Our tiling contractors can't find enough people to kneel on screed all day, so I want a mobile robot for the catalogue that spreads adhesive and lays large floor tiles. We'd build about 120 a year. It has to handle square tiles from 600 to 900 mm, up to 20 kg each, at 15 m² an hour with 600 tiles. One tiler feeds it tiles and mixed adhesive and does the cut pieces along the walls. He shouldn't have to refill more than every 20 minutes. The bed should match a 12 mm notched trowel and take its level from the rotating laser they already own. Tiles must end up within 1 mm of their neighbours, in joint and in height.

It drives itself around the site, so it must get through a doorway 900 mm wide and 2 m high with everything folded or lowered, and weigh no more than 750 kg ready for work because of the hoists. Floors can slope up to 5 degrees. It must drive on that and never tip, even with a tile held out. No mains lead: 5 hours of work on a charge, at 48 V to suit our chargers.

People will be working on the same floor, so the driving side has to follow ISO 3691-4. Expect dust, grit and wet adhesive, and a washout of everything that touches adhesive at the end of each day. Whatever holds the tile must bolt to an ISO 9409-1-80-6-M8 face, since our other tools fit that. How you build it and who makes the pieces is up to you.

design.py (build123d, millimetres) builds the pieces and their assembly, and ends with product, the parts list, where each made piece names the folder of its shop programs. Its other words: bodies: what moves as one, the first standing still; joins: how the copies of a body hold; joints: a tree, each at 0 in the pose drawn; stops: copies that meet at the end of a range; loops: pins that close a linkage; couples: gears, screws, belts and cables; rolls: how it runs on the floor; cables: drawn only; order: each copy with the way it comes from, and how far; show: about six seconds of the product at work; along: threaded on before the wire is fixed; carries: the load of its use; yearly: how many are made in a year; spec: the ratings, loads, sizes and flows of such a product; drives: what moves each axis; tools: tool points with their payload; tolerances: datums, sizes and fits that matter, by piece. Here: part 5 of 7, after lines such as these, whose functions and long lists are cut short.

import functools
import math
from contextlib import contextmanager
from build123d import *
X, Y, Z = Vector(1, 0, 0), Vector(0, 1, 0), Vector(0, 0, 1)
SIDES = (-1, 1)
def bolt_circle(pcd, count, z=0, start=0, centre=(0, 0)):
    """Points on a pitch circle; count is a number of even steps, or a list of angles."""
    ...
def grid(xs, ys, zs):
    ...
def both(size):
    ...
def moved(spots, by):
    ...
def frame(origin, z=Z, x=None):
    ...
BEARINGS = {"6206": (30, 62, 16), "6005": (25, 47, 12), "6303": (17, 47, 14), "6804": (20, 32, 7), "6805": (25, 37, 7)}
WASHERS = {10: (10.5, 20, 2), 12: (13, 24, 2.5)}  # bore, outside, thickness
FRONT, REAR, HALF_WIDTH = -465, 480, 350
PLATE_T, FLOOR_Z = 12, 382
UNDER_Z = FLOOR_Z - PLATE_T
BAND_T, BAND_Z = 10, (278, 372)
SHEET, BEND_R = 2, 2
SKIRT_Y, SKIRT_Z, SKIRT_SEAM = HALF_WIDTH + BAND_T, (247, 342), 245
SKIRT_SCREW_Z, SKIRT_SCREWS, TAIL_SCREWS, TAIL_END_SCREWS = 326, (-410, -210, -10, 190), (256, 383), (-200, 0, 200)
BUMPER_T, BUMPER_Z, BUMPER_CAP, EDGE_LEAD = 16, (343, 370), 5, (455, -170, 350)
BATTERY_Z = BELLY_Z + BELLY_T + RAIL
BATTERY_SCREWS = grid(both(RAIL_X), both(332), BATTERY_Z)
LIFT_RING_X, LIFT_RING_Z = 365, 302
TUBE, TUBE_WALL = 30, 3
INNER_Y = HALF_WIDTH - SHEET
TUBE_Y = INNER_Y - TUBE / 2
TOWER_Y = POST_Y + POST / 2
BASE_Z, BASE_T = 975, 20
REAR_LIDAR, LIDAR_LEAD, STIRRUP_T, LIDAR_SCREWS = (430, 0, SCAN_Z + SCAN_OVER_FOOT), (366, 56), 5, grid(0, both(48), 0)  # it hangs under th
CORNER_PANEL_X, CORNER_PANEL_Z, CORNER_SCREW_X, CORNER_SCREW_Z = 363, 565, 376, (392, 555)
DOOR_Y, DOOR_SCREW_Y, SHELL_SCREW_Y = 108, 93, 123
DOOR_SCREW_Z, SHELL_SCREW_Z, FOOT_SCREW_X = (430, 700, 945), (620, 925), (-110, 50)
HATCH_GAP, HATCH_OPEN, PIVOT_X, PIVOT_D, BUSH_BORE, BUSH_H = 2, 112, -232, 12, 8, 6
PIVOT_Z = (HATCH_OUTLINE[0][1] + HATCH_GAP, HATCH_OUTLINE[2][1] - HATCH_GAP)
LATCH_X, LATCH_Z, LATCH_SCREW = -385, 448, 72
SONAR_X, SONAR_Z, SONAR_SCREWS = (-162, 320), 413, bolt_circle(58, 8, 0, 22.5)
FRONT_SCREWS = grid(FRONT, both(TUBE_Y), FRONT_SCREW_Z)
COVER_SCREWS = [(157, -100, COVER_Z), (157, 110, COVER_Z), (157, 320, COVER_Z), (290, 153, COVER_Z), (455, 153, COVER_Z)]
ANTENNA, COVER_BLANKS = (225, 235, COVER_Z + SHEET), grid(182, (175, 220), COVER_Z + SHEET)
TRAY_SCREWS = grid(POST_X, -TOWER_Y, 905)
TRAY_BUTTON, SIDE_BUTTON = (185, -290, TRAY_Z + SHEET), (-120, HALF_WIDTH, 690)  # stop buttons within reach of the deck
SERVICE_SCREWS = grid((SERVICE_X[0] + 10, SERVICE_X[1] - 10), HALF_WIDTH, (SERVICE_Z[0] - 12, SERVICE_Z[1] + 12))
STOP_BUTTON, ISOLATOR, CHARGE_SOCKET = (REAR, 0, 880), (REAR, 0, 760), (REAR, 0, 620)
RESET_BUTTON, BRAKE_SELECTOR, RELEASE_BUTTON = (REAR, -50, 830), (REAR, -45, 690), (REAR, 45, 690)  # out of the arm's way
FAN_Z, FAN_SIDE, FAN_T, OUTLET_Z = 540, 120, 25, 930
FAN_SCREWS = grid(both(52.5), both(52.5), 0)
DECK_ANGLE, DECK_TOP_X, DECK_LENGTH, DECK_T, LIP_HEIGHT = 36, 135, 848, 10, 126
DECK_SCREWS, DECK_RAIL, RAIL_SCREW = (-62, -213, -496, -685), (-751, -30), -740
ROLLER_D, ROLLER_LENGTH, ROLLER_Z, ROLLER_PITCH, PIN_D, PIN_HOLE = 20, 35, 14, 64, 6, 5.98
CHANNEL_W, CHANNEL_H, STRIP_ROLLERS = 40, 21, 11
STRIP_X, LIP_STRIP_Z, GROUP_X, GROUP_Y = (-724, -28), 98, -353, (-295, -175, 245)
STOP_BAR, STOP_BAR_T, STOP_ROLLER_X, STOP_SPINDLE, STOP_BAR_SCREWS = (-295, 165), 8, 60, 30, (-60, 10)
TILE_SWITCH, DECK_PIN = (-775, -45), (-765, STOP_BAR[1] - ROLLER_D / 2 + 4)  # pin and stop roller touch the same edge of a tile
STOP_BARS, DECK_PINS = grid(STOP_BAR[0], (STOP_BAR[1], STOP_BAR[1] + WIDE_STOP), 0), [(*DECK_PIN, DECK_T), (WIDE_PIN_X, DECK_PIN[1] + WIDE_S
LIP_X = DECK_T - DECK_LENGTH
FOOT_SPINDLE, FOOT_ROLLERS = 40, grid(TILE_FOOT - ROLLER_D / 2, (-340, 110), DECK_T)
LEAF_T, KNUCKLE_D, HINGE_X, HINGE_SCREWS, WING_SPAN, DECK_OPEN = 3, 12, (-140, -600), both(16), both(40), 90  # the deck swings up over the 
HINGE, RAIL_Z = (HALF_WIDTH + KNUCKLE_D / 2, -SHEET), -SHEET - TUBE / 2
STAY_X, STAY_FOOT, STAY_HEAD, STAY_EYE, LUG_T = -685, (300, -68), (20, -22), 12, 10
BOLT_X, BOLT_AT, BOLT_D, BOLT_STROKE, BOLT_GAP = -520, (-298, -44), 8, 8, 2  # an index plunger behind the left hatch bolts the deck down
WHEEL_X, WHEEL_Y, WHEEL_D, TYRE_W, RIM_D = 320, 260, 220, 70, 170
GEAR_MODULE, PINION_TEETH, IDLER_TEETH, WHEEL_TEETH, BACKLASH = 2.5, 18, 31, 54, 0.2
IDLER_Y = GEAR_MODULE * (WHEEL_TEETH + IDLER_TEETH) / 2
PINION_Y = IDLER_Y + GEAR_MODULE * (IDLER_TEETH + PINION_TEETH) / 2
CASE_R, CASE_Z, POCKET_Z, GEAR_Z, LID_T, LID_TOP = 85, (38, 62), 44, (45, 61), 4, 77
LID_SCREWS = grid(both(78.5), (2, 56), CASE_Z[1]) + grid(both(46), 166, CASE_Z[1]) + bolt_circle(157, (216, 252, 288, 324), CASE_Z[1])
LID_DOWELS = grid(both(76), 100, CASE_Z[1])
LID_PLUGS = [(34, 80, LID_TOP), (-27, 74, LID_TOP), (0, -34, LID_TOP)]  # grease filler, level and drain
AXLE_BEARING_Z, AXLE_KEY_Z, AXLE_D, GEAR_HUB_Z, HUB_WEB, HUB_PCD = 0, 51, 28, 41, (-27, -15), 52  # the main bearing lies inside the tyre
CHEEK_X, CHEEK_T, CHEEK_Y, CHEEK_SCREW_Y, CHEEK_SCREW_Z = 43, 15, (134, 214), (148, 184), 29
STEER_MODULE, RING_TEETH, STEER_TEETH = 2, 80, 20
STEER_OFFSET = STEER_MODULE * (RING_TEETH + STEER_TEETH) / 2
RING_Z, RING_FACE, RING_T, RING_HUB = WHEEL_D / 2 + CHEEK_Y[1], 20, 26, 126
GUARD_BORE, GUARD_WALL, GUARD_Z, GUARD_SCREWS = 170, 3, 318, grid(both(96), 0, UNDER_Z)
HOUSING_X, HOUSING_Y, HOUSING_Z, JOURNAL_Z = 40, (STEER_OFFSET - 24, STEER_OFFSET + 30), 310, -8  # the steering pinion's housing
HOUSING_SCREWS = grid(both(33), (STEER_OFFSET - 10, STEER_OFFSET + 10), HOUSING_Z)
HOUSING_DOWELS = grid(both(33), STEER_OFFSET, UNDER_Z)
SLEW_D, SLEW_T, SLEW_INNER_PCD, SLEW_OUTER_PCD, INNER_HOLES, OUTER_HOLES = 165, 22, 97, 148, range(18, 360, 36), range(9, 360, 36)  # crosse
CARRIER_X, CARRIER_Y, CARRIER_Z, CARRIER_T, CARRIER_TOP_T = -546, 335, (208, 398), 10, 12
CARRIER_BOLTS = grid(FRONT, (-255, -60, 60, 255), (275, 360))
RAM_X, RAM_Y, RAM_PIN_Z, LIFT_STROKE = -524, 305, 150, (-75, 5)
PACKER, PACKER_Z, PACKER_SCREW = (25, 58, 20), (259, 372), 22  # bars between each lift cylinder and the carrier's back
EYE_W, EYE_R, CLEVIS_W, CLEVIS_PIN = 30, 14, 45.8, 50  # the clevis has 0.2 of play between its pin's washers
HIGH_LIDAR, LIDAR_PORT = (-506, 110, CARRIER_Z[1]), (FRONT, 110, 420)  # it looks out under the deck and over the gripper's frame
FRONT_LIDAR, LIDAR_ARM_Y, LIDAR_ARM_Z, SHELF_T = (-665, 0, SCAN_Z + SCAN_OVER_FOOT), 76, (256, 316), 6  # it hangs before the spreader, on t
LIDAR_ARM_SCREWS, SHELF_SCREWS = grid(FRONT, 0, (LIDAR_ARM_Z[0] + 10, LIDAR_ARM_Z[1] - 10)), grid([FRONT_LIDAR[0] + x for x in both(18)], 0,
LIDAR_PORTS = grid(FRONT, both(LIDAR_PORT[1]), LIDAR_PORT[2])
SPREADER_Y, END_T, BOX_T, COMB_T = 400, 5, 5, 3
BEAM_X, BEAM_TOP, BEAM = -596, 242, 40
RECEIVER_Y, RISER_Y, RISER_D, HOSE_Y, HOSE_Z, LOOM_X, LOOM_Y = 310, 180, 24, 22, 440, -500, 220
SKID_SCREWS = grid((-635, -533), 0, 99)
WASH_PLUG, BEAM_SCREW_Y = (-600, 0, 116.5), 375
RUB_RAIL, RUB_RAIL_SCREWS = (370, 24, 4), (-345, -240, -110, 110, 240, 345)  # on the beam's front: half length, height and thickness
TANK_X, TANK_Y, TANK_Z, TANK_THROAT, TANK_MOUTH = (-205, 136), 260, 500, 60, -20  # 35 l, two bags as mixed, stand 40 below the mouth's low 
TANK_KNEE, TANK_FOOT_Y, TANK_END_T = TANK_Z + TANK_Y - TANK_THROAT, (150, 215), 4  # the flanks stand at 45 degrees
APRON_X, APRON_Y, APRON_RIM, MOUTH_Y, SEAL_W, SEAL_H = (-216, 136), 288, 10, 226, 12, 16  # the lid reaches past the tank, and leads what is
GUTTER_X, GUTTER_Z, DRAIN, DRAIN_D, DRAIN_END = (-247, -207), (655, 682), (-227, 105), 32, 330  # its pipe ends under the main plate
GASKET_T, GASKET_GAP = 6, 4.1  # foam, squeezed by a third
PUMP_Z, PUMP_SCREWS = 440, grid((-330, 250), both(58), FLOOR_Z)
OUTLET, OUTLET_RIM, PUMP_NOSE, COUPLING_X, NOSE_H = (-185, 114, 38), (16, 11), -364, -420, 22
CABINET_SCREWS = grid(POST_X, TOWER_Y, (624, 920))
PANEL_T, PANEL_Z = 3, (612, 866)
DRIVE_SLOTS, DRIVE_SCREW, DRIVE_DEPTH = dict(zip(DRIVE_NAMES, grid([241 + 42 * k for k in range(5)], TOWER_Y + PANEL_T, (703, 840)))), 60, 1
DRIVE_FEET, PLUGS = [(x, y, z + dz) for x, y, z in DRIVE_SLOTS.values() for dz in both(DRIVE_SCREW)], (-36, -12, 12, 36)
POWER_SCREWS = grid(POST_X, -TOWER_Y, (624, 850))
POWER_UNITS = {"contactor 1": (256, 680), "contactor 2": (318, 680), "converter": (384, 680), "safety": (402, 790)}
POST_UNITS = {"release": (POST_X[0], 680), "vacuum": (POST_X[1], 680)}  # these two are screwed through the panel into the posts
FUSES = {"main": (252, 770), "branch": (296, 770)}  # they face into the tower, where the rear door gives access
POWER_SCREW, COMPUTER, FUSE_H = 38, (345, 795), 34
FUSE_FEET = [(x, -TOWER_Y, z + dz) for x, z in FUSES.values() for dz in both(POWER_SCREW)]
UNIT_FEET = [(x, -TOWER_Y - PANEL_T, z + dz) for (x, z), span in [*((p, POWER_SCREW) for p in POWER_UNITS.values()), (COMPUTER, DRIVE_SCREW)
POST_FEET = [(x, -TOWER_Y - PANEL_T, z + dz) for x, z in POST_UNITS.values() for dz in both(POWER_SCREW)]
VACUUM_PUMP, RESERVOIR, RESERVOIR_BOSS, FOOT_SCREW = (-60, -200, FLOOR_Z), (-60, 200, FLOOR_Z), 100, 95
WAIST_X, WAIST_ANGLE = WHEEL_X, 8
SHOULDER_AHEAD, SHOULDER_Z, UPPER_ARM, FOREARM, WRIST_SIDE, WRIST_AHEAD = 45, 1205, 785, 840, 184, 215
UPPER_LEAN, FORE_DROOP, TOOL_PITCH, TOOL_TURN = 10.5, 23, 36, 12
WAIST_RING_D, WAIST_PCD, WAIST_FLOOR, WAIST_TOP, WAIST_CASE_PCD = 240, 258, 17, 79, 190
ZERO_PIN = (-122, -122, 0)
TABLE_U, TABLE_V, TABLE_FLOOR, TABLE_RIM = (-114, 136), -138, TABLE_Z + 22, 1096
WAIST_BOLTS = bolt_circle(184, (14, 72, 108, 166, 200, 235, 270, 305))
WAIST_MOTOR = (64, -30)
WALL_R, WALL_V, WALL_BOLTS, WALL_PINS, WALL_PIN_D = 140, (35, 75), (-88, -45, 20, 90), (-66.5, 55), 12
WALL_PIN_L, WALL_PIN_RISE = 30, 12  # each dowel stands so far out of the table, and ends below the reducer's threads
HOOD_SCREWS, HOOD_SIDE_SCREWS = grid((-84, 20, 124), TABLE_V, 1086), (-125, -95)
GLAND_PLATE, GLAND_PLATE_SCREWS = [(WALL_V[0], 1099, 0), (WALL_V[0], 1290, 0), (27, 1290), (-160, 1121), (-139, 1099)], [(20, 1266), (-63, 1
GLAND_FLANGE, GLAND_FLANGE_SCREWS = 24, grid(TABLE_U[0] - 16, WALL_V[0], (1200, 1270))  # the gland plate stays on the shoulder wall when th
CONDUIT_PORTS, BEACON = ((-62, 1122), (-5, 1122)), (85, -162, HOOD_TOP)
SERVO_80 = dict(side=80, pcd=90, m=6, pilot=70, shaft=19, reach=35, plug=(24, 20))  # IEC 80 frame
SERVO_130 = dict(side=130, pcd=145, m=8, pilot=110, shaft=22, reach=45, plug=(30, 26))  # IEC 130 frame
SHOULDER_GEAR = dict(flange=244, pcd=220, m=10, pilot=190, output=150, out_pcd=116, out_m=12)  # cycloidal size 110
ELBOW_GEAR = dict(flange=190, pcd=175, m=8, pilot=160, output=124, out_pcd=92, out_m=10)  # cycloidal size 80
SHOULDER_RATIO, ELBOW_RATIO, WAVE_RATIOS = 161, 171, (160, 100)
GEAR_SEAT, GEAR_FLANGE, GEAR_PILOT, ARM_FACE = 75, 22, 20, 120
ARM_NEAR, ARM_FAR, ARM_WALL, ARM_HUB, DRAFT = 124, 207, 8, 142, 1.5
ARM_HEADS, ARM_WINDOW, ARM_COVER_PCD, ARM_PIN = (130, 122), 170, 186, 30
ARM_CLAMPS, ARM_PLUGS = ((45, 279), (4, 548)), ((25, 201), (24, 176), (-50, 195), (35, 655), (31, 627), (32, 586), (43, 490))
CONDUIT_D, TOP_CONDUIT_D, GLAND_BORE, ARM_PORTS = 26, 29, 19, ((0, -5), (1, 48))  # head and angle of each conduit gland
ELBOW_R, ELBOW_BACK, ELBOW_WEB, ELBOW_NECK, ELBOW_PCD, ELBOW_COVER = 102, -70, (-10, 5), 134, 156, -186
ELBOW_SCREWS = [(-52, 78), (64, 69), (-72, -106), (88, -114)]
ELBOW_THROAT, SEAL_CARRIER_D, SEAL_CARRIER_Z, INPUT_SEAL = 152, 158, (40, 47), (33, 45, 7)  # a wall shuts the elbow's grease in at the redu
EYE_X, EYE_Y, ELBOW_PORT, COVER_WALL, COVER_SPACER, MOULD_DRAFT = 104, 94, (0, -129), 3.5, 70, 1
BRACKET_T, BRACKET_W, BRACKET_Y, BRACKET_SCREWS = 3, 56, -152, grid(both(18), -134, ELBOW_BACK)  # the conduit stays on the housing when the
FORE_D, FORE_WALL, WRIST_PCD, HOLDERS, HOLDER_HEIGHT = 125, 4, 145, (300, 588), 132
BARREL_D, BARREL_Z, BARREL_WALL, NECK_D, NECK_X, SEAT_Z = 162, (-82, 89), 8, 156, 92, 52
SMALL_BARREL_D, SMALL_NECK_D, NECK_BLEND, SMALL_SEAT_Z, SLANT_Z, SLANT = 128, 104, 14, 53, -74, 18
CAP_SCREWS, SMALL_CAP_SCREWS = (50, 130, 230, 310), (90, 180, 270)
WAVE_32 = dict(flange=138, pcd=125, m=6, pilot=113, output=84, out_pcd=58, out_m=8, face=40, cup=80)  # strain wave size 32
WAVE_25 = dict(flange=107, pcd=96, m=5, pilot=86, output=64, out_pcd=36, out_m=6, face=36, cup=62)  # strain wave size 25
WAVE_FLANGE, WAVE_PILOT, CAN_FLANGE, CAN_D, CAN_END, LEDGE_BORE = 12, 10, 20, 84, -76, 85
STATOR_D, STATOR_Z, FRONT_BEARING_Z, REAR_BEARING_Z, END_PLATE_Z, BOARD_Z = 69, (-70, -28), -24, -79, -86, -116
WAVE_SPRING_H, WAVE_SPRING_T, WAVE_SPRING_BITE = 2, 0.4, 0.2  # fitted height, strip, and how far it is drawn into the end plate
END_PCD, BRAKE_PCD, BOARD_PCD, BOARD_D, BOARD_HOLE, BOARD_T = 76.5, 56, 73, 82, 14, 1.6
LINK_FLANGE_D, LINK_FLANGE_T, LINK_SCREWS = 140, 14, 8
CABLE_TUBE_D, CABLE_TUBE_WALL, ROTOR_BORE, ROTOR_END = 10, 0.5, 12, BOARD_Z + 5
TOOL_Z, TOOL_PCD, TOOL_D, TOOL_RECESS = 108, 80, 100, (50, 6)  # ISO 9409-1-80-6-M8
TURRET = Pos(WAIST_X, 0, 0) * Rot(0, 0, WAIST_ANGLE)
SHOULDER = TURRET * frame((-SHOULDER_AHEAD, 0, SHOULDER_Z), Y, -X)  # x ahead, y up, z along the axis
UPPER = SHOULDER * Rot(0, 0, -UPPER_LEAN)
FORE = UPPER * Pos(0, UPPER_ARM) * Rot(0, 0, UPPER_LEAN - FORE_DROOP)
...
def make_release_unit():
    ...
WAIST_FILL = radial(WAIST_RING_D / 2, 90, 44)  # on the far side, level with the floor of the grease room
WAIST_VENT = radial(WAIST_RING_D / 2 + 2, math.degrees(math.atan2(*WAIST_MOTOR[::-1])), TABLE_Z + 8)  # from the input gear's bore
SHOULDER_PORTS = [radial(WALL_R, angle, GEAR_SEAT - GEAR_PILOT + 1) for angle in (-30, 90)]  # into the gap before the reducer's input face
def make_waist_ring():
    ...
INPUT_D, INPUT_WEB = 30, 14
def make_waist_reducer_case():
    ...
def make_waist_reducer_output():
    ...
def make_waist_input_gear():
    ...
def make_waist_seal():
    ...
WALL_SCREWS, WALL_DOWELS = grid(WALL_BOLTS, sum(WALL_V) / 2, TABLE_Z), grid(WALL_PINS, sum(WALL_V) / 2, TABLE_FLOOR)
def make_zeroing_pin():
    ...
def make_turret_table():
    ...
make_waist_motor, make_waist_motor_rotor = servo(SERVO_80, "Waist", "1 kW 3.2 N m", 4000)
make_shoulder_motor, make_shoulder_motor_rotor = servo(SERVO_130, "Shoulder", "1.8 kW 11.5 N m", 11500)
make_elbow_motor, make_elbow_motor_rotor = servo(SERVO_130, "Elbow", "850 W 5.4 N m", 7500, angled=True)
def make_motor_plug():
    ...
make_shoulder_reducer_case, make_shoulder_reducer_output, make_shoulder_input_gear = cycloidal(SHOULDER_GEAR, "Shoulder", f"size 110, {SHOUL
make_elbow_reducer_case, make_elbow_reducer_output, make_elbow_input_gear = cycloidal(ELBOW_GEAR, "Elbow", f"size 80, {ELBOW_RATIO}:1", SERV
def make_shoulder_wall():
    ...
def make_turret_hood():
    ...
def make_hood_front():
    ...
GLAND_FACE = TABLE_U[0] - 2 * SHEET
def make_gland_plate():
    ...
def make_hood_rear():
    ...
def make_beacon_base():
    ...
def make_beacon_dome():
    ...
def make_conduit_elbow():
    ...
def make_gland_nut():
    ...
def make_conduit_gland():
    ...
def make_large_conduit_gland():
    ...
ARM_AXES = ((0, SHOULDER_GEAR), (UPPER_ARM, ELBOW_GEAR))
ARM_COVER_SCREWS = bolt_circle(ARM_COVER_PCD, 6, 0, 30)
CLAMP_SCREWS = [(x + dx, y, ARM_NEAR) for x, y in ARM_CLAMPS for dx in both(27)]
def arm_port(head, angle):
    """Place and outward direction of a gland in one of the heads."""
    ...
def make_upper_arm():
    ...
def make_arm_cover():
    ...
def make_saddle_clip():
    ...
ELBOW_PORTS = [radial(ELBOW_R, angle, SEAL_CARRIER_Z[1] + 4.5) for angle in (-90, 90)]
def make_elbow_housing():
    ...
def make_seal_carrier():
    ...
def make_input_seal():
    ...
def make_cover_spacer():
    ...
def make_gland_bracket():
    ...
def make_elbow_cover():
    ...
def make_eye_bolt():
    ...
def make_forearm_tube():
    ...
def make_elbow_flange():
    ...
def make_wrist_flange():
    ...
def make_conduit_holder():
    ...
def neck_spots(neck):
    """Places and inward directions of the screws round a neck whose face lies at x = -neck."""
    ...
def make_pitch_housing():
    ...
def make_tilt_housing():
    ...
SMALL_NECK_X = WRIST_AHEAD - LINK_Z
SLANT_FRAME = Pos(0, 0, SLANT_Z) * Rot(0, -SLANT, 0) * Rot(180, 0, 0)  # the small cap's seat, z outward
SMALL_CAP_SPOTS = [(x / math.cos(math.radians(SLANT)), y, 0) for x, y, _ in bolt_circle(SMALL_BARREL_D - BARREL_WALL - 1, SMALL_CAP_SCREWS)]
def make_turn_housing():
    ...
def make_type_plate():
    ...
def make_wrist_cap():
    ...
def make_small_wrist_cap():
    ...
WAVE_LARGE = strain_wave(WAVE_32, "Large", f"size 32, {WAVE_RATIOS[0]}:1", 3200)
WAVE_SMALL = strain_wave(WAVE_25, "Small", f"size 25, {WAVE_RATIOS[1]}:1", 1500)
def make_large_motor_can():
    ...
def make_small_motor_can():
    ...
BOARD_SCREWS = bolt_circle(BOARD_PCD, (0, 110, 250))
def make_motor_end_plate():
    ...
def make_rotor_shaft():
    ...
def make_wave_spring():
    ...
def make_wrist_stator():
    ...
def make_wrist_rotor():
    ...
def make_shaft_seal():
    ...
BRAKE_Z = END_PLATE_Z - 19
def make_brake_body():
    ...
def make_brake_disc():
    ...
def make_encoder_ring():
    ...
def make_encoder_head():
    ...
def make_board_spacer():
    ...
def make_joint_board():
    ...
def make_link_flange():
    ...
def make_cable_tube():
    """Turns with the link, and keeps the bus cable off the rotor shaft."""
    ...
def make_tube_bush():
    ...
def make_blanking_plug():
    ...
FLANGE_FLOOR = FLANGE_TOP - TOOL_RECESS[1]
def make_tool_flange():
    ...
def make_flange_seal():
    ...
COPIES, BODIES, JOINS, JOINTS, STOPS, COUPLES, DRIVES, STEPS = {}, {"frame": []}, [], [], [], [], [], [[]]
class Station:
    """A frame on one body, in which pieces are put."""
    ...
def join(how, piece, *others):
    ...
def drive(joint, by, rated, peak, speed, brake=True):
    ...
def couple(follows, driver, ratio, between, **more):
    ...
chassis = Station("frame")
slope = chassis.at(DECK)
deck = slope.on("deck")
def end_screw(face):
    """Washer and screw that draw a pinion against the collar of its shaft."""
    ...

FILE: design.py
def wheel_module(name, place):
    fork, wheel, idler, pinion, steerer = (f"{name} {part}" for part in ("fork", "wheel", "idler", "pinion", "steering pinion"))
    fixed = chassis.at(place)
    upright = fixed.on(fork)
    case = upright.at(frame((0, 0, WHEEL_D / 2), -Y, X))
    top = case.at(0, PINION_Y, 0)
    steering = fixed.at(Pos(0, STEER_OFFSET, FLOOR_Z) * Rot(0, 0, -90 + 180 / STEER_TEETH))
    steer_motor = fixed.step([fixed.copy(make_steering_motor, Pos(0, STEER_OFFSET, FLOOR_Z)), steering.on(steerer).copy(make_steering_motor_shaft)], Z)
    fixed.screws("Cap", 5, 16, STEER_SCREWS, Z, -STEER_SINK)
    with fixed.bench(f"{name} module", -Z * 300):
        housing = case.put(make_drop_case, Z)
        turn = Rot(0, 0, 90)  # a tooth of the wheel gear, and one of the idler, point up
        motor = top.step([top.copy(make_drive_motor), top.on(pinion).copy(make_drive_motor_shaft, Rot(0, 0, -90 + 180 / PINION_TEETH))], -Z)
        top.screws("Countersunk", 5, 16, moved(GEARBOX_SCREWS, Z * POCKET_Z), -Z)
        main = case.at(0, 0, AXLE_BEARING_Z).bearing("6206", Z, wheel, fork)
        axle = case.on(wheel).put(make_axle, -Z, turn)
        case.on(wheel).put(make_axle_spacer, Z)
        join("press", case.on(wheel).put(make_axle_key, [Y * 5, Z * 40], turn * Pos(0, 0, AXLE_KEY_Z)), axle)
        large = case.on(wheel).put(make_wheel_gear, Z, turn)
        pin = case.put(make_idler_pin, Z, (0, IDLER_Y, 0))
        with case.bench(f"{name} idler gear", Z):
            middle = case.on(idler).put(make_idler_gear, Z, Pos(0, IDLER_Y) * turn)
            small = case.at(0, IDLER_Y, IDLER_BEARING_Z).bearing("6303", Z, fork, idler)
        case.put(make_idler_shim, Z, (0, IDLER_Y, IDLER_BEARING_Z + BEARINGS["6303"][2]))
        first = top.on(pinion).put(make_drive_pinion, Z, Rot(0, 0, -90 + 180 / PINION_TEETH))
        end_screw(top.on(pinion).at(0, 0, GEAR_Z[1]))
        case.put(make_fork_cheek, -Z, *grid(both(CHEEK_X), 0, 0))
        case.screws("Cap", 8, 30, CHEEK_SCREWS, -Z, -9)
        dowels = case.put(dowel(4, 12, (1, 7)), Z, *moved(LID_DOWELS, -Z * 8))
        outer = case.at(0, 0, CASE_Z[1]).bearing("6005", Z, wheel, fork)
        case.put(make_drop_case_lid, Z)
        case.screws("Button", 5, 12, LID_SCREWS, -Z, LID_T)
        case.put(make_sealing_washer, Z, *LID_PLUGS)
        case.screws("Button", 6, 12, LID_PLUGS, -Z, 1.6)
        with case.bench(f"{name} road wheel", -Z):
            hub = case.on(wheel).put(make_wheel_hub, Z, turn)
            TYRES[name] = case.on(wheel).put(make_tyre, Z)
        case.on(wheel).screws("Cap", 8, 20, bolt_circle(HUB_PCD, 4, HUB_WEB[0], 45), Z)
        fixed.put(make_steering_guard, Z * 240)
        ring_gear = upright.put(make_steering_gear, Z, (0, 0, RING_Z))
        upright.at(0, 0, RING_Z).screws("Countersunk", 8, 40, RING_SCREWS, -Z)
        race = upright.at(0, 0, RING_Z + RING_T)
        race.unit(Z, (make_slewing_ring_inner, fork), (make_slewing_ring_outer, "frame"))
        race.screws("Cap", 5, 25, bolt_circle(SLEW_INNER_PCD, INNER_HOLES, SLEW_T - 7), -Z)
    fixed.screws("Cap", 5, 25, SLEW_SCREWS, -Z, singly=True)
    steer_pinion = steering.on(steerer).put(make_steering_pinion, -Z, (0, 0, RING_Z - FLOOR_Z))
    end_screw(steering.on(steerer).at(frame((0, 0, RING_Z + STEER_END_Z - FLOOR_Z), -Z)))
    foot = fixed.at(0, STEER_OFFSET, RING_Z + JOURNAL_Z).bearing("6805", -Z * 40, steerer, "frame")
    with fixed.bench(f"{name} pinion housing", -Z * 70):
        cup = fixed.put(make_pinion_housing, Z)
        join("press", cup, *fixed.put(plain_pin(5, 20), Z, *moved(HOUSING_DOWELS, -Z * 10)))
    fixed.screws("Cap", 6, 70, HOUSING_SCREWS, Z)
    fixed.screws("Button", 5, 12, GUARD_SCREWS, Z, 4)
    join("press", housing, pin, *dowels)
    join("glue", housing, main[1])  # retaining compound; the axle's other bearing floats in the lid
    join("press", axle, main[0], large, outer[0])
    join("press", middle, small[1])
    join("press", steer_pinion, foot[0])
    join("glue", hub, TYRES[name])
    fixed.at(0, 0, UNDER_Z - SLEW_T / 2).joint(f"{name} steering", fork, range=[-100, 100])
    steering.at(0, 0, -20).joint(steerer, steerer)
    ahead = -Z if case.way(Z)[1] > 0 else Z  # all four wheels turn about -y
    for body, y in ((wheel, 0), (idler, IDLER_Y), (pinion, PINION_Y)):
        case.at(0, y, GEAR_Z[0] + 8).joint(body, body, ahead)
    couple(steerer, f"{name} steering", -RING_TEETH / STEER_TEETH, (steer_pinion, ring_gear))
    couple(idler, wheel, -WHEEL_TEETH / IDLER_TEETH, (middle, large))
    couple(pinion, idler, -IDLER_TEETH / PINION_TEETH, (first, middle))
    drive(f"{name} steering", steer_motor, 100, 250, 45, False)
    drive(wheel, motor, 60, 150, 260)


def fit_lidar(foot):
    foot.put(make_lidar, Z)
    foot.screws("Cap", 5, 10, LIDAR_SCREWS, -Z, 3)


def fit_inside():
    chassis.put(make_battery, -Y * 720, (0, 0, BATTERY_Z))
    chassis.screws("Cap", 8, 20, BATTERY_SCREWS, -Z, 5, singly=True)
    pump = chassis.at(0, 0, PUMP_Z)
    parts = pump.unit(Z, (make_pump, "frame"), (make_pump_screw, "pump screw"))
    drive("pump", parts, 30, 75, 600, False)
    pump.joint("pump", "pump screw", X)
    chassis.screws("Cap", 8, 20, PUMP_SCREWS, -Z, 8)
    pump.put(make_pressure_switch, Z, (PUMP_NOSE, HOSE_Y, NOSE_H))
    join("glue", parts[0], chassis.put(make_pump_gasket, Z, (0, 0, TANK_Z - GASKET_GAP)))
    chassis.put(make_vacuum_pump, Z, VACUUM_PUMP)
    chassis.put(make_reservoir, Z, RESERVOIR)
    chassis.at(*RESERVOIR).put(make_vacuum_switch, Z, (0, 0, RESERVOIR_BOSS))
    chassis.screws("Cap", 5, 12, UNIT_SCREWS, -Z, 3, singly=True)
    fit_lidar(chassis.at(frame(REAR_LIDAR, -Z, X)))
    panel_y = -TOWER_Y - PANEL_T
    with chassis.bench("power panel", -Y):
        panel = chassis.put(make_power_panel, -Y)
        chassis.nuts("press", clinch_nut(4), panel, moved(UNIT_FEET, Y * PANEL_T), Y)
        chassis.nuts("press", clinch_nut(4), panel, moved(FUSE_FEET, -Y * PANEL_T), -Y)
        for make, (x, z) in zip((make_main_fuse, make_branch_fuses), FUSES.values()):
            chassis.put(make, Y, frame((x, -TOWER_Y, z), Y, Z))
        chassis.screws("Cap", 4, 8, FUSE_FEET, -Y, 3)
    chassis.screws("Cap", 5, 8, POWER_SCREWS, Y, PANEL_T)
    for make, (x, z) in zip((make_contactor, make_contactor, make_converter, make_safety_controller), POWER_UNITS.values()):
        chassis.put(make, -Y * 60, frame((x, panel_y, z), -Y, Z))
    chassis.put(make_vision_computer, -Y * 50, frame((COMPUTER[0], panel_y, COMPUTER[1]), -Y, Z))
    chassis.screws("Cap", 4, 8, UNIT_FEET, Y, 3)
    for make, (x, z) in zip((make_release_unit, make_pump_starter), POST_UNITS.values()):
        chassis.put(make, -Y * 60, frame((x, panel_y, z), -Y, Z))
    chassis.screws("Cap", 5, 12, POST_FEET, Y, 3)
    with chassis.bench("tank", [Z * 250, -X * 40, Z * 500]):  # TIG welded
        trough = chassis.put(make_tank_trough, Z)
        ends = chassis.put(make_tank_front, -X), chassis.put(make_tank_rear, X)
        join("weld", trough, *ends, lid := slope.put(make_tank_lid, Z))
        join("weld", lid, *ends)
        join("weld", gutter := chassis.put(make_tank_gutter, -X), ends[0], chassis.put(make_drain_pipe, -Z, (*DRAIN, 0)))
        for side in SIDES:
            join("weld", chassis.put(make_apron_cheek, Y * side, (0, side * (APRON_Y + SHEET / 2), 0)), lid, gutter)
        join("glue", lid, slope.put(make_mouth_seal, Z))
    chassis.screws("Cap", 8, 16, TANK_SCREWS, -Z, TANK_END_T, singly=True)
    with chassis.bench("cabinet", [Y * 3, X * 320]):
        chassis.nuts("press", clinch_nut(4), chassis.put(make_cabinet, X), moved(DRIVE_FEET, -Y * PANEL_T), -Y)
    chassis.screws("Cap", 5, 8, CABINET_SCREWS, -Y, PANEL_T)
    for name, slot in DRIVE_SLOTS.items():
        chassis.put(make_motion_controller if name == "controller" else make_arm_drive if name in ("waist", "shoulder", "elbow") else make_twin_drive, Y * 50, frame(slot, Y, Z))
    chassis.screws("Cap", 4, 8, DRIVE_FEET, -Y, 3, via=[Y * 145, X * 300])

def fit_spreader():
    rams = []
    with chassis.bench("lift cylinders", -X):
        chassis.put(make_carrier_back, -X)
        chassis.put(make_cylinder_packer, -X, *grid(FRONT - CARRIER_T, both(RAM_Y), PACKER_Z))
        for side, name in zip(SIDES, ("left", "right")):
            ram = Station(f"{name} ram").at(RAM_X, side * RAM_Y, RAM_PIN_Z)
            parts = chassis.step([chassis.copy(make_lift_cylinder, Pos(RAM_X, side * RAM_Y, CARRIER_LID_Z)), ram.copy(make_lift_ram)], -X)
            ram.on("frame").joint(f"{name} comb lift", ram.body, kind="slide", range=list(LIFT_STROKE))
            drive(f"{name} comb lift", parts, 1000, 2000, 10)
            rams.append(ram)
        chassis.screws("Countersunk", 6, 45, PACKER_SCREWS, -X)
        chassis.put(make_lidar_arm, -X, *grid(0, both(LIDAR_ARM_Y), 0))
        chassis.screws("Countersunk", 6, 25, both_arms(LIDAR_ARM_SCREWS), -X)
    chassis.screws("Cap", 8, 20, CARRIER_BOLTS, X, CARRIER_T)
    for side in SIDES:
        chassis.put(make_carrier_side, Y * side, (0, side * (CARRIER_Y + CARRIER_T / 2), 0))
    chassis.put(make_carrier_top, -X)
    chassis.put(grommet(20, CARRIER_TOP_T), Z * 30, *grid(LOOM_X, both(LOOM_Y), CARRIER_LID_Z))
    for side in SIDES:
        chassis.screws("Button", 5, 20, moved(CARRIER_SIDE_SCREWS, Y * side * CARRIER_Y), Y * -side, CARRIER_T)
        chassis.screws("Button", 5, 20, moved(CYLINDER_SCREWS, Vector(RAM_X, side * RAM_Y, CARRIER_Z[1])), -Z)
    fit_lidar(chassis.at(frame(HIGH_LIDAR, Z, -X)))
    chassis.put(make_carrier_front, -X * 170)
    chassis.screws("Button", 4, 10, CARRIER_FRONT_SCREWS, X, SHEET)
    comb = Station("spreader")
    with comb.bench("spreader", [-Z * 40, -X * 200]):  # TIG welded
        box = comb.put(make_spreader_box, Z)
        join("weld", box, comb.put(make_pivot_lug, Z, (RAM_X, -RAM_Y, 0)), comb.put(make_slot_lug, Z, (RAM_X, RAM_Y, 0)))
        risers = comb.put(make_riser, Z, *grid(BEAM_X, both(RISER_Y), 0))
        join("weld", box, *risers)
        beam = comb.put(make_spreader_beam, Z, (BEAM_X, 0, BEAM_TOP - BEAM / 2))
        join("weld", beam, *comb.put(make_beam_sleeve, Z, *grid(BEAM_X + 4, (-RECEIVER_Y, 0, RECEIVER_Y), BEAM_TOP)))
        for side in SIDES:
            join("weld", comb.put(make_spreader_end, Y * side, (0, side * (BOX_Y + END_T / 2), 0)), box, beam)
        for side in SIDES:
            comb.put(make_side_comb, Y * side, (0, side * (SPREADER_Y - COMB_T / 2), 0))
            comb.screws("Button", 5, 8, moved(SKID_SCREWS, Y * side * SPREADER_Y), Y * -side)
            comb.put(make_wash_plug, Y * side, frame(Vector(WASH_PLUG) + Y * side * (BOX_Y + END_T), Y * side))
        comb.screws("Button", 5, 8, grid(BEAM_X, both(BEAM_SCREW_Y), BEAM_TOP), -Z)  # blanks in the holes for a second pair of receivers
        rail = comb.at(BEAM_X - BEAM / 2, 0, BEAM_TOP - BEAM / 2)
        rail.put(make_rub_rail, -X)
        rail.screws("Cap", 6, 10, grid(0, RUB_RAIL_SCREWS, 0), X, RUB_RAIL[2])
        comb.at(COMB).put(make_front_comb, Z)
        comb.at(COMB).screws("Button", 5, 8, COMB_SCREWS, -Z, COMB_T)
        comb.put(make_rear_comb, X, frame(REAR_COMB_SCREWS[2], X, -Z))
        comb.screws("Button", 5, 8, REAR_COMB_SCREWS, -X, COMB_T)
        comb.put(make_spreader_partition, -Z)
        comb.screws("Button", 5, 8, PARTITION_SCREWS, Z, COMB_T)
        for side in SIDES:
            comb.at(BEAM_X + 4, side * RECEIVER_Y, BEAM_TOP).unit(Z, (make_receiver_frame, comb.body), (make_receiver_window, comb.body))
        comb.put(make_comb_vibrator, Z, (BEAM_X + 4, 0, BEAM_TOP))
        comb.screws("Cap", 8, 55, grid(BEAM_X + 4, (-RECEIVER_Y, 0, RECEIVER_Y), BEAM_TOP - BEAM), Z)
        for riser, side in zip(risers, SIDES):
            join("clamp", riser, comb.put(make_adhesive_valve, Z, (BEAM_X, side * RISER_Y, BEAM_TOP)))
    for ram in rams:  # two nuts and the lidar's shelf free the spreader
        end = ram.at(frame((CLEVIS_PIN / 2, 0, 0), X))
        end.put(make_pin_washer, -Z * 10, (0, 0, -CLEVIS_PIN))
        end.put(shoulder_screw(CLEVIS_PIN), -Z * 68, Rot(180, 0, 0))
        end.put(make_pin_washer, Z * 18, (0, 0, -PIN_WASHER_T))
        end.put(lock_nut(8), Z * 16)
    with chassis.bench("front lidar", -X):
        chassis.put(make_lidar_shelf, Z)
        fit_lidar(chassis.at(frame(FRONT_LIDAR, -Z, -X)))
    chassis.screws("Countersunk", 5, 16, both_arms(SHELF_SCREWS), Z)
    rams[0].joint("comb tilt", comb.body, X, range=[-8, 8])
    return [{"between": [comb.body, rams[1].body], "type": "slot", "at": rams[1].point(0, 0, 0), "axis": [1, 0, 0], "along": [0, 1, 0]}]


def on_sheet(make, spot, out):
    """A 22 mm part in a panel, with its nut."""
    face = chassis.at(frame(spot, out))
    face.put(make, Z)
    face.put(make_panel_nut, -Z, (0, 0, -SHEET - 5))


def fit_fan(face):
    door = chassis.at(face.location)
    door.put(make_fan, -Z, frame((0, 0, -SHEET), -Z, X))
    door.screws("Button", 4, 35, FAN_SCREWS, -Z)
    door.put(lock_nut(4), -Z, *[frame(p, -Z) for p in moved(FAN_SCREWS, -Z * (SHEET + FAN_T))])


def fit_shell(band):
    with chassis.bench("tray", Z):
        chassis.put(make_tray, Z)
        on_sheet(make_stop_button, TRAY_BUTTON, Z)
    chassis.screws("Button", 5, 8, TRAY_SCREWS, Y, SHEET)
    for side, name, shell, panel in ((-1, "left", make_left_shell, make_left_front_panel), (1, "right", make_right_shell, make_right_front_panel)):
        out, face = Y * side, side * HALF_WIDTH
        sensors = [chassis.at(frame((x, face, SONAR_Z), out, X)) for x in SONAR_X]
        with chassis.bench(f"{name} shell", out):
            wall = chassis.put(shell, out)
            chassis.nuts("press", clinch_nut(5), wall, grid(FOOT_SCREW_X, side * TUBE_Y, FLOOR_Z + SHEET), Z)
            for sensor in sensors:
                sensor.nuts("press", clinch_nut(3), wall, moved(SONAR_SCREWS, -Z * SHEET), -Z)
            if side > 0:
                chassis.nuts("press", clinch_nut(5), wall, moved(SERVICE_SCREWS, -Y * SHEET), -Y)
                on_sheet(make_stop_button, SIDE_BUTTON, Y)
        chassis.screws("Cap", 5, 16, grid(FOOT_SCREW_X, side * TUBE_Y, UNDER_Z), Z, via=[-Z * 92, out * 60])  # from below, behind the skirt
        chassis.put(make_corner_panel, out, Pos(0, 0, CORNER_MID) * Rot(90 + 90 * side, 0, 0))
        chassis.screws("Button", 5, 8, grid(REAR, side * SHELL_SCREW_Y, SHELL_SCREW_Z + CORNER_SCREW_Z), -X)
        chassis.screws("Button", 5, 16, grid(CORNER_SCREW_X, face, CORNER_SCREW_Z), -out)
        for sensor in sensors:
            sensor.put(make_range_sensor, Z)
            sensor.screws("Button", 3, 8, SONAR_SCREWS, -Z, 4)
        door, key = Station(f"{name} hatch"), f"{name} latch"
        pivot = door.at(PIVOT_X, side * (INNER_Y - PIVOT_D / 2), 0)
        latch = door.at(frame((LATCH_X, face, LATCH_Z), out, X))
        turn = latch.on(key).at(Rot(0, 0, 90 + 90 * side))
        with chassis.bench(f"{name} front panel", out):
            sheet = chassis.put(panel, out)
            with door.bench(f"{name} hatch", -out):
                join("weld", hatch := door.put(make_hatch, out, (0, face - side * SHEET / 2, 0)), pivot.put(make_hatch_pivot, -out))
            for z, come in ((PIVOT_Z[0] - BUSH_H - 0.3, -Z * 15), (PIVOT_Z[1] + 0.3, Z * 15)):
                join("weld", sheet, pivot.on("frame").put(make_pivot_bush, come, (0, 0, z)))
            lock = latch.step([latch.copy(make_latch_plate), turn.copy(make_latch_key)], Z)
            latch.screws("Button", 4, 12, [(LATCH_SCREW, 0, 4)], -Z)
            latch.put(lock_nut(4), -Z, frame((LATCH_SCREW, 0, -SHEET), -Z))
            turn.put(make_latch_cam, -Z, (0, 0, -SHEET - 0.2))
            turn.put(make_cam_washer, -Z, (0, 0, -SHEET - 4.2))
            turn.screws("Button", 4, 8, [(0, 0, -SHEET - 4.2)], Z)
        chassis.screws("Button", 5, 16, [(x, face, z) for x, z in PANEL_SCREWS], -out)
        slope.screws("Button", 5, 16, grid(DECK_SCREWS, side * TUBE_Y, 0), -Z)
        pivot.on("frame").at(0, 0, PIVOT_Z[0]).joint(f"{name} hatch", door.body, Z * -side, range=[0, HATCH_OPEN], after={key: 90}, holds_by="hand")
        STOPS.append({"joint": f"{name} hatch", "at": HATCH_OPEN, "between": [hatch, sheet]})
        latch.joint(key, key, Z * -side, range=[0, 90], holds_by=lock)
    with chassis.bench("service door", Y):
        chassis.put(make_service_door, Y)
        fit_fan(SIDE_FAN)
    chassis.screws("Button", 5, 8, SERVICE_SCREWS, -Y, SHEET)
    with chassis.bench("nose panel", -X):
        chassis.put(make_nose_panel, -X)
        chassis.put(make_loom_grommet, X, *[frame(p, X, Y) for p in grid(FRONT, both(LOOM_Y), HOSE_Z)])
        chassis.put(grommet(36, SHEET), X, *[frame(p, X) for p in grid(FRONT, both(HOSE_Y), HOSE_Z)])
        chassis.put(grommet(20, SHEET), X, *[frame(p, X) for p in LIDAR_PORTS])
    chassis.screws("Button", 5, 16, FRONT_SCREWS, X)
    with chassis.bench("rear door", X):
        chassis.put(make_rear_door, X)
        on_sheet(make_stop_button, STOP_BUTTON, X)
        for make, spot in ((make_charge_socket, CHARGE_SOCKET), (make_push_button, RESET_BUTTON), (make_brake_selector, BRAKE_SELECTOR), (make_push_button, RELEASE_BUTTON)):
            on_sheet(make, spot, X)
        switch = chassis.at(frame(ISOLATOR, X, Y))
        for make, come in ((make_isolator, -Z), (make_panel_nut, Z), (make_isolator_key, Z)):
            switch.put(make, come)
        fit_fan(REAR_FAN)
    chassis.screws("Button", 5, 8, grid(REAR, both(DOOR_SCREW_Y), DOOR_SCREW_Z), -X)
    with chassis.bench("top cover", Z):
        chassis.put(make_top_cover, Z)
        chassis.put(make_antenna, Z, ANTENNA)
        chassis.screws("Button", 4, 10, COVER_BLANKS, -Z)  # blanks in the holes for a second antenna's foot
        chassis.put(lock_nut(4), -Z, *[frame(p, -Z) for p in moved(COVER_BLANKS, -Z * SHEET)])
        chassis.at(*ANTENNA).put(make_antenna_nut, -Z, (0, 0, -SHEET - 5))
    chassis.screws("Button", 5, 16, COVER_SCREWS, -Z, SHEET)
    chassis.put(make_tail_skirt, X)
    chassis.screws("Button", 5, 10, grid(REAR + BAND_T, TAIL_END_SCREWS, SKIRT_SCREW_Z), -X, SHEET)
    for side in SIDES:
        out, face = Y * side, side * SKIRT_Y
        for make in (make_side_skirt, make_nose_skirt):
            chassis.put(make, out, (0, face + min(side, 0) * SHEET, 0))
        chassis.screws("Button", 5, 10, grid(SKIRT_SCREWS + TAIL_SCREWS, face, SKIRT_SCREW_Z) + moved(BELLY_SCREWS, Y * face), -out, SHEET)
        rings = grid(both(LIFT_RING_X), face + side * SHEET, LIFT_RING_Z)
        chassis.put(make_lifting_ring, out, *[frame(p, out, X * -side) for p in rings])
        chassis.screws("Cap", 10, 45, rings, -out, 32)
    join("glue", band, bumper := chassis.put(make_bumper, X))
    join("glue", bumper, *chassis.put(make_bumper_cap, -X, (0, SKIRT_Y, 0), (0, -SKIRT_Y - BUMPER_T, 0)))


def roller_strip(station, name, make, rollers):
    """The rollers turn one way on their pins; they have no joints of their own."""
    with station.bench(name, Z):
        channel = station.put(make, Z)
        places = [frame((0, y, ROLLER_Z), X) for y in roller_places(rollers)]
        for k, place in enumerate(places, 1):
            with station.bench(f"{name}, roller {k}", Z):
                join("press", station.put(make_roller, Z, place), station.put(roller_clutch(PIN_D), X * 20, place * Pos(0, 0, ROLLER_LENGTH / 2)))
        join("press", channel, *station.put(plain_pin(PIN_D, CHANNEL_W), X, *[p * Pos(0, 0, -CHANNEL_W / 2) for p in places]))
    station.screws("Button", 5, 10, channel_screws(rollers), -Z, SHEET)


def fit_deck():
    bolt = slope.at(frame((BOLT_X - LUG_T, *BOLT_AT), -X))
    plunger = slope.step([bolt.copy(make_deck_bolt_body), bolt.on("deck bolt").copy(make_deck_bolt_pin)], [-X * 22, Y * 30, Z * 150])
    switch = slope.at(frame((HINGE_X[1], TUBE - INNER_Y, RAIL_Z), Y, X))
    switch.put(make_deck_switch, Z * 30)
    switch.screws("Button", 5, 25, grid(HINGE_SCREWS, 0, 12), -Z)
    stay = slope.at(frame((STAY_X, *STAY_FOOT), Vector(0, *STAY_HEAD) - Vector(0, *STAY_FOOT), X))
    spring = stay.unit([-X * 10, Z * 30, Y * 150], (make_gas_spring_tube, "stay"), (make_gas_spring_rod, "stay rod"))
    deck.put(make_deck_lug, Z)
    for station, eye in ((slope, STAY_FOOT), (deck, STAY_HEAD)):
        station.put(shoulder_screw(STAY_EYE), [-X * 36, -Y * 60, Z * 200], frame((STAY_LUG_X[0], *eye), -X))
    with deck.bench("deck", Z):
        plate = deck.put(make_deck, Z)
        join("weld", plate, deck.put(make_deck_lip, Z), deck.put(make_deck_keeper, -Z))
        for roller, clutch in zip(deck.put(make_foot_roller, Z, *moved(FOOT_ROLLERS, Z * 0.2)), deck.put(roller_clutch(10), Z * 20, *moved(FOOT_ROLLERS, Z * (FOOT_SPINDLE - 0.3)))):
            join("press", roller, clutch)
        deck.put(shoulder_screw(FOOT_SPINDLE, "h8"), Z, *FOOT_ROLLERS)
        roller_strip(deck.at(frame((LIP_X, 0, LIP_STRIP_Z), X, -Z)), "lip rollers", make_long_channel, STRIP_ROLLERS)
        for k, x in enumerate(STRIP_X, 1):
            roller_strip(deck.at(x, 0, DECK_T), f"roller strip {k}", make_long_channel, STRIP_ROLLERS)
        for k, y in enumerate(GROUP_Y, 1):
            roller_strip(deck.at(GROUP_X, y, DECK_T), f"roller group {k}", make_short_channel, 2)
        bar = deck.at(*STOP_BAR, DECK_T)
        bar.put(make_stop_bar, Z)
        bar.screws("Button", 5, 16, grid(STOP_BAR_SCREWS, 0, STOP_BAR_T), -Z)
        bar.put(make_stop_roller, Z, (STOP_ROLLER_X, 0, STOP_BAR_T + 0.2))
        bar.put(shoulder_screw(STOP_SPINDLE), Z, (STOP_ROLLER_X, 0, STOP_BAR_T))
        sensor = deck.at(*TILE_SWITCH, DECK_T)
        sensor.put(make_tile_sensor, Z)
        sensor.screws("Button", 5, 12, grid(0, both(22), 4), -Z)
        deck.put(make_stop_pin, Z, DECK_PINS[0])
    STEPS[-1][-1]["aside"] = {plunger[1]: slope.way(-X * BOLT_STROKE)}  # the bolt is drawn while the deck goes on
    for x in HINGE_X:
        hinge = slope.at(x, *HINGE)
        hinge.unit(Y * 60, (make_hinge_leaf, "frame"), (make_hinge_wing, deck.body))
        hinge.screws("Button", 5, 20, LEAF_SCREWS, -Y)
        hinge.on(deck.body).screws("Button", 5, 16, WING_SCREWS, -Y)
    deck.screws("Countersunk", 5, 20, DECK_LUG_SCREWS, -Z)
    bolt.joint("deck bolt", "deck bolt", kind="slide", range=[0, BOLT_STROKE], holds_by=plunger)
    STOPS.extend({"joint": "deck bolt", "at": at, "between": plunger} for at in (0, BOLT_STROKE))
    hinge.joint("deck", deck.body, -X, range=[0, DECK_OPEN], after={"elbow": 90, "deck bolt": BOLT_STROKE}, holds_by=spring)
    stay.joint("stay", "stay", X)
    stay.on("stay").joint("stay rod", "stay rod", kind="slide", range=[0, round(STAY_STROKE, 2)])
    STOPS.append({"joint": "deck", "at": DECK_OPEN, "between": spring})
    return [{"between": ["stay rod", deck.body], "at": slope.point(STAY_X, *STAY_HEAD), "axis": slope.way(X)}]


def geared_motor(station, name, make_case, make_rotor, make_gear, size):
    """A servo with the reducer's input gear keyed and bolted to its shaft, which points along the station's -z."""
    rotor = f"{name} rotor"
    with station.bench(f"{name} motor", Z):
        motor = station.unit(Z, (make_case, station.body), (make_rotor, rotor))
        gear = station.on(rotor).put(make_gear, -Z, (0, 0, -5))
        station.on(rotor).screws("Cap", size["m"], 25, [(0, 0, -size["reach"] - INPUT_WEB)], Z, via=[-Z * 60])
    station.screws("Cap", size["m"], 25 if size["m"] > 6 else 20, bolt_circle(size["pcd"], 4, 10, 45), -Z)
    station.joint(rotor, rotor)
    return motor, gear


def fitting(station, make, wall):
    station.put(make, Z)
    station.put(make_gland_nut, -Z, (0, 0, -wall - 5))


def fit_port(station, make, port):
    spot, out = port
    station.put(make, out * 20, frame(spot, out))


def hub_pins(hub, output, size):
    """Two dowels carry a reducer's torque into the casting. They are pressed in on the bench, while the output lies on an anvil."""
    join("press", output, *hub.put(plain_pin(size["out_m"], ARM_PIN), Z, *bolt_circle(size["out_pcd"], 2, ARM_FACE - 13)))


def hub_screws(hub, size, length):
    m, spots = size["out_m"], bolt_circle(size["out_pcd"], 8, ARM_HUB, 22.5)
    hub.put(washer(m), Z, *spots)
    hub.screws("Cap", m, length, spots, -Z, WASHERS[m][2])

def fit_arm():
    base, turret = chassis.at(Pos(WAIST_X, 0, BASE_Z)), Station("turret", TURRET)
    with base.bench("waist", Z):
        cup = base.put(make_waist_ring, Z)
        waist = base.step([base.copy(make_waist_reducer_case), turret.copy(make_waist_reducer_output, Pos(0, 0, BASE_Z))], Z)
        base.screws("Cap", 8, 20, bolt_circle(WAIST_CASE_PCD, 8, 9), Z)
        join("press", cup, base.put(make_waist_seal, Z, (0, 0, 67)))
        fit_port(base, make_grease_nipple, WAIST_FILL)
    base.screws("Cap", 8, 25, bolt_circle(WAIST_PCD, 12, 10, 15), -Z)
    base.put(make_zeroing_pin, Z * 20, ZERO_PIN)
    shoulder = Station("turret", SHOULDER)
    with turret.bench("turret", Z):
        table = turret.put(make_turret_table, Z)
        join("press", table, *turret.put(plain_pin(WALL_PIN_D, WALL_PIN_L), Z, *moved(WALL_DOWELS, Z * (WALL_PIN_RISE - WALL_PIN_L))))
        shoulder.put(make_shoulder_wall, Y)
        turret.screws("Cap", 10, 30, WALL_SCREWS, Z, -11)
        fit_port(turret, make_vent_plug, WAIST_VENT)
        for make, port in zip((make_grease_nipple, make_vent_plug), SHOULDER_PORTS):
            fit_port(shoulder, make, port)
    turret.screws("Cap", 8, 25, moved(WAIST_BOLTS, Z * TABLE_FLOOR), -Z, -9)
    motor, gear = geared_motor(turret.at(Pos(*WAIST_MOTOR, TABLE_FLOOR) * Rot(0, 0, 180)), "waist", make_waist_motor, make_waist_motor_rotor, make_waist_input_gear, SERVO_80)
    base.at(0, 0, 50).joint("waist", "turret", range=[-170 - WAIST_ANGLE, 170 - WAIST_ANGLE])
    couple("waist rotor", "waist", 120, (gear, waist[1]), unit=True)
    drive("waist", motor, 320, 950, 60)

    upper, fore = Station("upper arm", UPPER), Station("forearm", FORE)
    with shoulder.bench("shoulder reducer", Z):
        reducer = shoulder.step([shoulder.copy(make_shoulder_reducer_case), upper.copy(make_shoulder_reducer_output)], Z)
        hub_pins(upper, reducer[1], SHOULDER_GEAR)
    shoulder.screws("Cap", 10, 45, bolt_circle(SHOULDER_GEAR["pcd"], 12, GEAR_SEAT + GEAR_FLANGE, 15), -Z)
    motor, gear = geared_motor(shoulder.at(frame((0, 0, WALL_V[0]), -Z, -Y)), "shoulder", make_shoulder_motor, make_shoulder_motor_rotor, make_shoulder_input_gear, SERVO_130)
    shoulder.at(0, 0, GEAR_SEAT + 10).joint("shoulder", upper.body, -Z, range=[-40 - UPPER_LEAN, 110 - UPPER_LEAN])
    couple("shoulder rotor", "shoulder", SHOULDER_RATIO, (gear, reducer[1]), unit=True)
    drive("shoulder", motor, 1480, 2690, 30)  # 11.5 N m at 80 %; the reducer bears that up to 5 rpm, and the drive limits the peak
    with turret.bench("gland plate", -X):
        turret.put(make_gland_plate, -X)
        for v, z in CONDUIT_PORTS:
            fitting(turret.at(frame((GLAND_FACE, v, z), -X, Z)), make_conduit_elbow, SHEET)
    turret.screws("Button", 5, 10, GLAND_FLANGE_SCREWS, Y, SHEET)
    with turret.bench("turret hood", -Y * 260):  # it comes after the loom is connected
        hood = turret.put(make_turret_hood, Z)
        join("weld", hood, front := turret.put(make_hood_front, -X), turret.put(make_hood_rear, X))
        turret.nuts("press", clinch_nut(5), front, [(TABLE_U[0], v, z) for v, z in GLAND_PLATE_SCREWS], X)
        beacon = turret.at(*BEACON)
        beacon.unit(Z, (make_beacon_base, turret.body), (make_beacon_dome, turret.body))
        beacon.put(make_panel_nut, -Z, (0, 0, -SHEET - 5))
    turret.screws("Button", 5, 6, [(GLAND_FACE, v, z) for v, z in GLAND_PLATE_SCREWS], X)
    turret.screws("Button", 5, 10, HOOD_SCREWS, Y, SHEET)
    for u, way in zip(TABLE_U, (X, -X)):
        turret.screws("Button", 5, 10, grid(u, HOOD_SIDE_SCREWS, HOOD_SCREWS[0][2]), way, SHEET)

    upper.put(make_upper_arm, Z)
    hub_screws(upper, SHOULDER_GEAR, 45)
    with fore.bench("elbow", -Z):
        housing = fore.put(make_elbow_housing, Z)
        join("glue", housing, carrier := fore.put(make_seal_carrier, Z))  # retaining compound
        join("press", carrier, fore.put(make_input_seal, Z, (0, 0, SEAL_CARRIER_Z[0])))
        for make, port in zip((make_grease_nipple, make_vent_plug), ELBOW_PORTS):
            fit_port(fore, make, port)
        with fore.bench("elbow reducer", Z):
            reducer = fore.step([fore.copy(make_elbow_reducer_case), upper.copy(make_elbow_reducer_output, Pos(0, UPPER_ARM))], Z)
            hub_pins(upper.at(0, UPPER_ARM, 0), reducer[1], ELBOW_GEAR)
        fore.screws("Cap", 8, 35, bolt_circle(ELBOW_GEAR["pcd"], 12, GEAR_SEAT + GEAR_FLANGE, 15), -Z)
        motor, gear = geared_motor(fore.at(ELBOW_MOTOR), "elbow", make_elbow_motor, make_elbow_motor_rotor, make_elbow_input_gear, SERVO_130)
        fore.put(make_eye_bolt, Y, frame((EYE_X, EYE_Y, 0), Y, X))
    hub_screws(upper.at(0, UPPER_ARM, 0), ELBOW_GEAR, 40)
    upper.at(0, UPPER_ARM, GEAR_SEAT + 10).joint("elbow", fore.body, range=[-45, 115])
    couple("elbow rotor", "elbow", ELBOW_RATIO, (gear, reducer[1]), unit=True)
    drive("elbow", motor, 780, 1500, 60)
    for port, make, (y, _) in zip(ARM_PORTS, (make_conduit_gland, make_large_conduit_gland), ARM_AXES):
        spot, out = arm_port(*port)
        upper.put(make, out, frame(spot, out))
        window = upper.at(0, y, ARM_FAR)
        window.put(make_arm_cover, Z)
        window.screws("Button", 4, 10, ARM_COVER_SCREWS, -Z, SHEET)
    upper.put(make_saddle_clip, -Z, *[frame((x, y, ARM_NEAR), -Z, X) for x, y in ARM_CLAMPS])
    upper.screws("Button", 5, 10, CLAMP_SCREWS, Z, 1.5)
    upper.screws("Button", 5, 8, [(x, y, ARM_NEAR) for x, y in ARM_PLUGS], Z)  # blanks in the accessory holes
    fore.put(make_cover_spacer, -Z, *[frame((x, y, ELBOW_BACK), -Z) for x, y in ELBOW_SCREWS])
    fore.at(ELBOW_PLUG).put(make_motor_plug, Z * 20)
    fore.put(make_gland_bracket, -Z)
    fore.screws("Cap", 5, 12, BRACKET_SCREWS, Z, BRACKET_T)
    fore.at(ELBOW_FITTING).put(make_conduit_elbow, Z)
    fore.at(ELBOW_FITTING).put(make_gland_nut, [-Z * 8, Y * 80], (0, 0, -BRACKET_T - 5))
    fore.put(make_elbow_cover, -Z)
    fore.screws("Cap", 5, 12, [(x, y, ELBOW_BACK - COVER_SPACER) for x, y in ELBOW_SCREWS], Z, COVER_WALL)

    tube_axis = fore.at(frame((0, 0, 0), X, Y))
    with fore.bench("forearm", X):  # TIG welded, then faced and drilled at both ends
        pipe = tube_axis.put(make_forearm_tube, Z)
        holders = fore.put(make_conduit_holder, X, *[frame((x, 0, 0), X, -Z) for x in HOLDERS])
        join("clamp", pipe, *holders)
        join("weld", pipe, tube_axis.put(make_elbow_flange, -Z, (0, 0, ELBOW_NECK)), fore.put(make_wrist_flange, X, frame((FOREARM - NECK_X, 0, 0), -X, Y)))
    tube_axis.screws("Cap", 6, 20, bolt_circle(ELBOW_PCD, 12, ELBOW_NECK + 10, 15), -Z, singly=True)
    fore.put(make_pitch_housing, X, (FOREARM, 0, 0))
    tube_axis.screws("Cap", 5, 16, bolt_circle(WRIST_PCD, 12, FOREARM - NECK_X - 7, 15), Z, singly=True)


def wrist_joint(name, housing, link, large, travel, output):
    """Motor cartridge and reducer in a wrist housing; returns the place of the output flange."""
    size, parts, make_can = (WAVE_32, WAVE_LARGE, make_large_motor_can) if large else (WAVE_25, WAVE_SMALL, make_small_motor_can)
    seat, rotor, fixed = housing.at(0, 0, SEAT_Z if large else SMALL_SEAT_Z), f"{name} rotor", housing.body
    spin = seat.on(rotor)
    with seat.bench(f"{name} cartridge", Z):
        can = seat.put(make_can, Z)
        stator = seat.put(make_wrist_stator, -Z)
        with seat.bench(f"{name} rotor", -Z):
            shaft = spin.put(make_rotor_shaft, Z)
            magnets = spin.put(make_wrist_rotor, Z)
            front = seat.at(0, 0, FRONT_BEARING_Z).bearing("6804", Z, rotor, fixed)
            rear = seat.at(0, 0, REAR_BEARING_Z).bearing("6804", -Z, rotor, fixed)
            if large:
                join("press", shaft, spin.put(make_tube_bush, -Z, (0, 0, ROTOR_END)))
        seal = seat.put(make_shaft_seal, Z)
        seat.put(make_wave_spring, -Z, (0, 0, REAR_BEARING_Z - WAVE_SPRING_H - WAVE_SPRING_BITE))
        seat.put(make_motor_end_plate, -Z)
        seat.screws("Cap", 4, 16, bolt_circle(END_PCD, 4, END_PLATE_Z, 45), Z)
        brake = seat.unit(-Z, (make_brake_body, fixed), (make_brake_disc, rotor))
        seat.screws("Cap", 3, 25, bolt_circle(BRAKE_PCD, 3, BRAKE_Z), Z)
        encoder = seat.unit(-Z, (make_encoder_head, fixed), (make_encoder_ring, rotor))
        seat.put(make_board_spacer, -Z, *[frame(p, -Z) for p in moved(BOARD_SCREWS, Z * END_PLATE_Z)])
        board = seat.at(0, 0, BOARD_Z - BOARD_T)
        board.put(make_joint_board, -Z)
        board.screws("Cap", 3, 6, BOARD_SCREWS, Z)
    reducer = seat.step([seat.copy(parts[0]), output.copy(parts[1], Pos(0, 0, -size["face"])), spin.copy(parts[2])], Z)
    seat.screws("Cap", size["m"], 40, bolt_circle(size["pcd"], 8, WAVE_FLANGE, 22.5), -Z)
    join("glue", can, stator, front[1])  # the front bearing locates the rotor; the rear one floats on its wave spring
    join("glue", brake[0], encoder[0])  # the head is screwed to the brake's back
    join("glue", shaft, magnets, encoder[1], reducer[2])  # retaining compound
    join("press", can, seal)
    join("press", shaft, front[0], rear[0])
    seat.at(0, 0, 27).joint(name, link, range=travel)
    seat.at(0, 0, FRONT_BEARING_Z).joint(rotor, rotor)
    couple(rotor, name, -WAVE_RATIOS[not large], (reducer[2], reducer[1]), unit=True)
    drive(name, (stator, magnets), *((240, 450, 70) if large else (80, 200, 90)))
    if not large:
        join("press", reducer[0], seat.put(make_flange_seal, Z))
    return output


def fit_wrist():
    pitch, tilt, turn = Station("forearm", WRIST_4), Station("wrist link", WRIST_5), Station("hand link", WRIST_6)
    for name, housing, link, make, neck, travel in (("wrist pitch", pitch, tilt, make_tilt_housing, NECK_X, [-150 + TOOL_PITCH - FORE_DROOP, 150 + TOOL_PITCH - FORE_DROOP]), ("wrist tilt", tilt, turn, make_turn_housing, SMALL_NECK_X, [-110, 110])):
        output = wrist_joint(name, housing, link.body, True, travel, link.at(frame((-neck, 0, 0), X, Y)))
        flange = output.put(make_link_flange, Z)
        output.screws("Cap", 8, 16, bolt_circle(WAVE_32["out_pcd"], 6, LINK_FLANGE_T - 8), -Z)
        join("glue", flange, output.put(make_cable_tube, Z * 190))
        cap = housing.at(frame((0, 0, BARREL_Z[0]), -Z, X))
        cap.put(make_wrist_cap, Z)
        cap.screws("Cap", 4, 16, bolt_circle(BARREL_D - BARREL_WALL, CAP_SCREWS, 8), -Z)
        casting = link.put(make, X)
        for spot, way in neck_spots(neck):
            link.screws("Countersunk", 5, 16, [spot], way)
    join("glue", casting, turn.put(make_type_plate, X * 20))
    output = wrist_joint("tool turn", turn, "gripper", False, [-180 - TOOL_TURN, 180 - TOOL_TURN], Station("gripper", TOOL).at(0, 0, SMALL_SEAT_Z + WAVE_25["face"] - TOOL_Z))
    flange = output.put(make_tool_flange, Z)
    output.screws("Cap", 6, 16, bolt_circle(WAVE_25["out_pcd"], 6, FLANGE_FLOOR - 7), -Z)
    join("press", flange, output.put(make_blanking_plug, Z, (0, 0, FLANGE_FLOOR)))
    cap = turn.at(SLANT_FRAME)
    cap.put(make_small_wrist_cap, Z)
    cap.screws("Cap", 3, 12, SMALL_CAP_SPOTS, -Z, 8)
    return flange
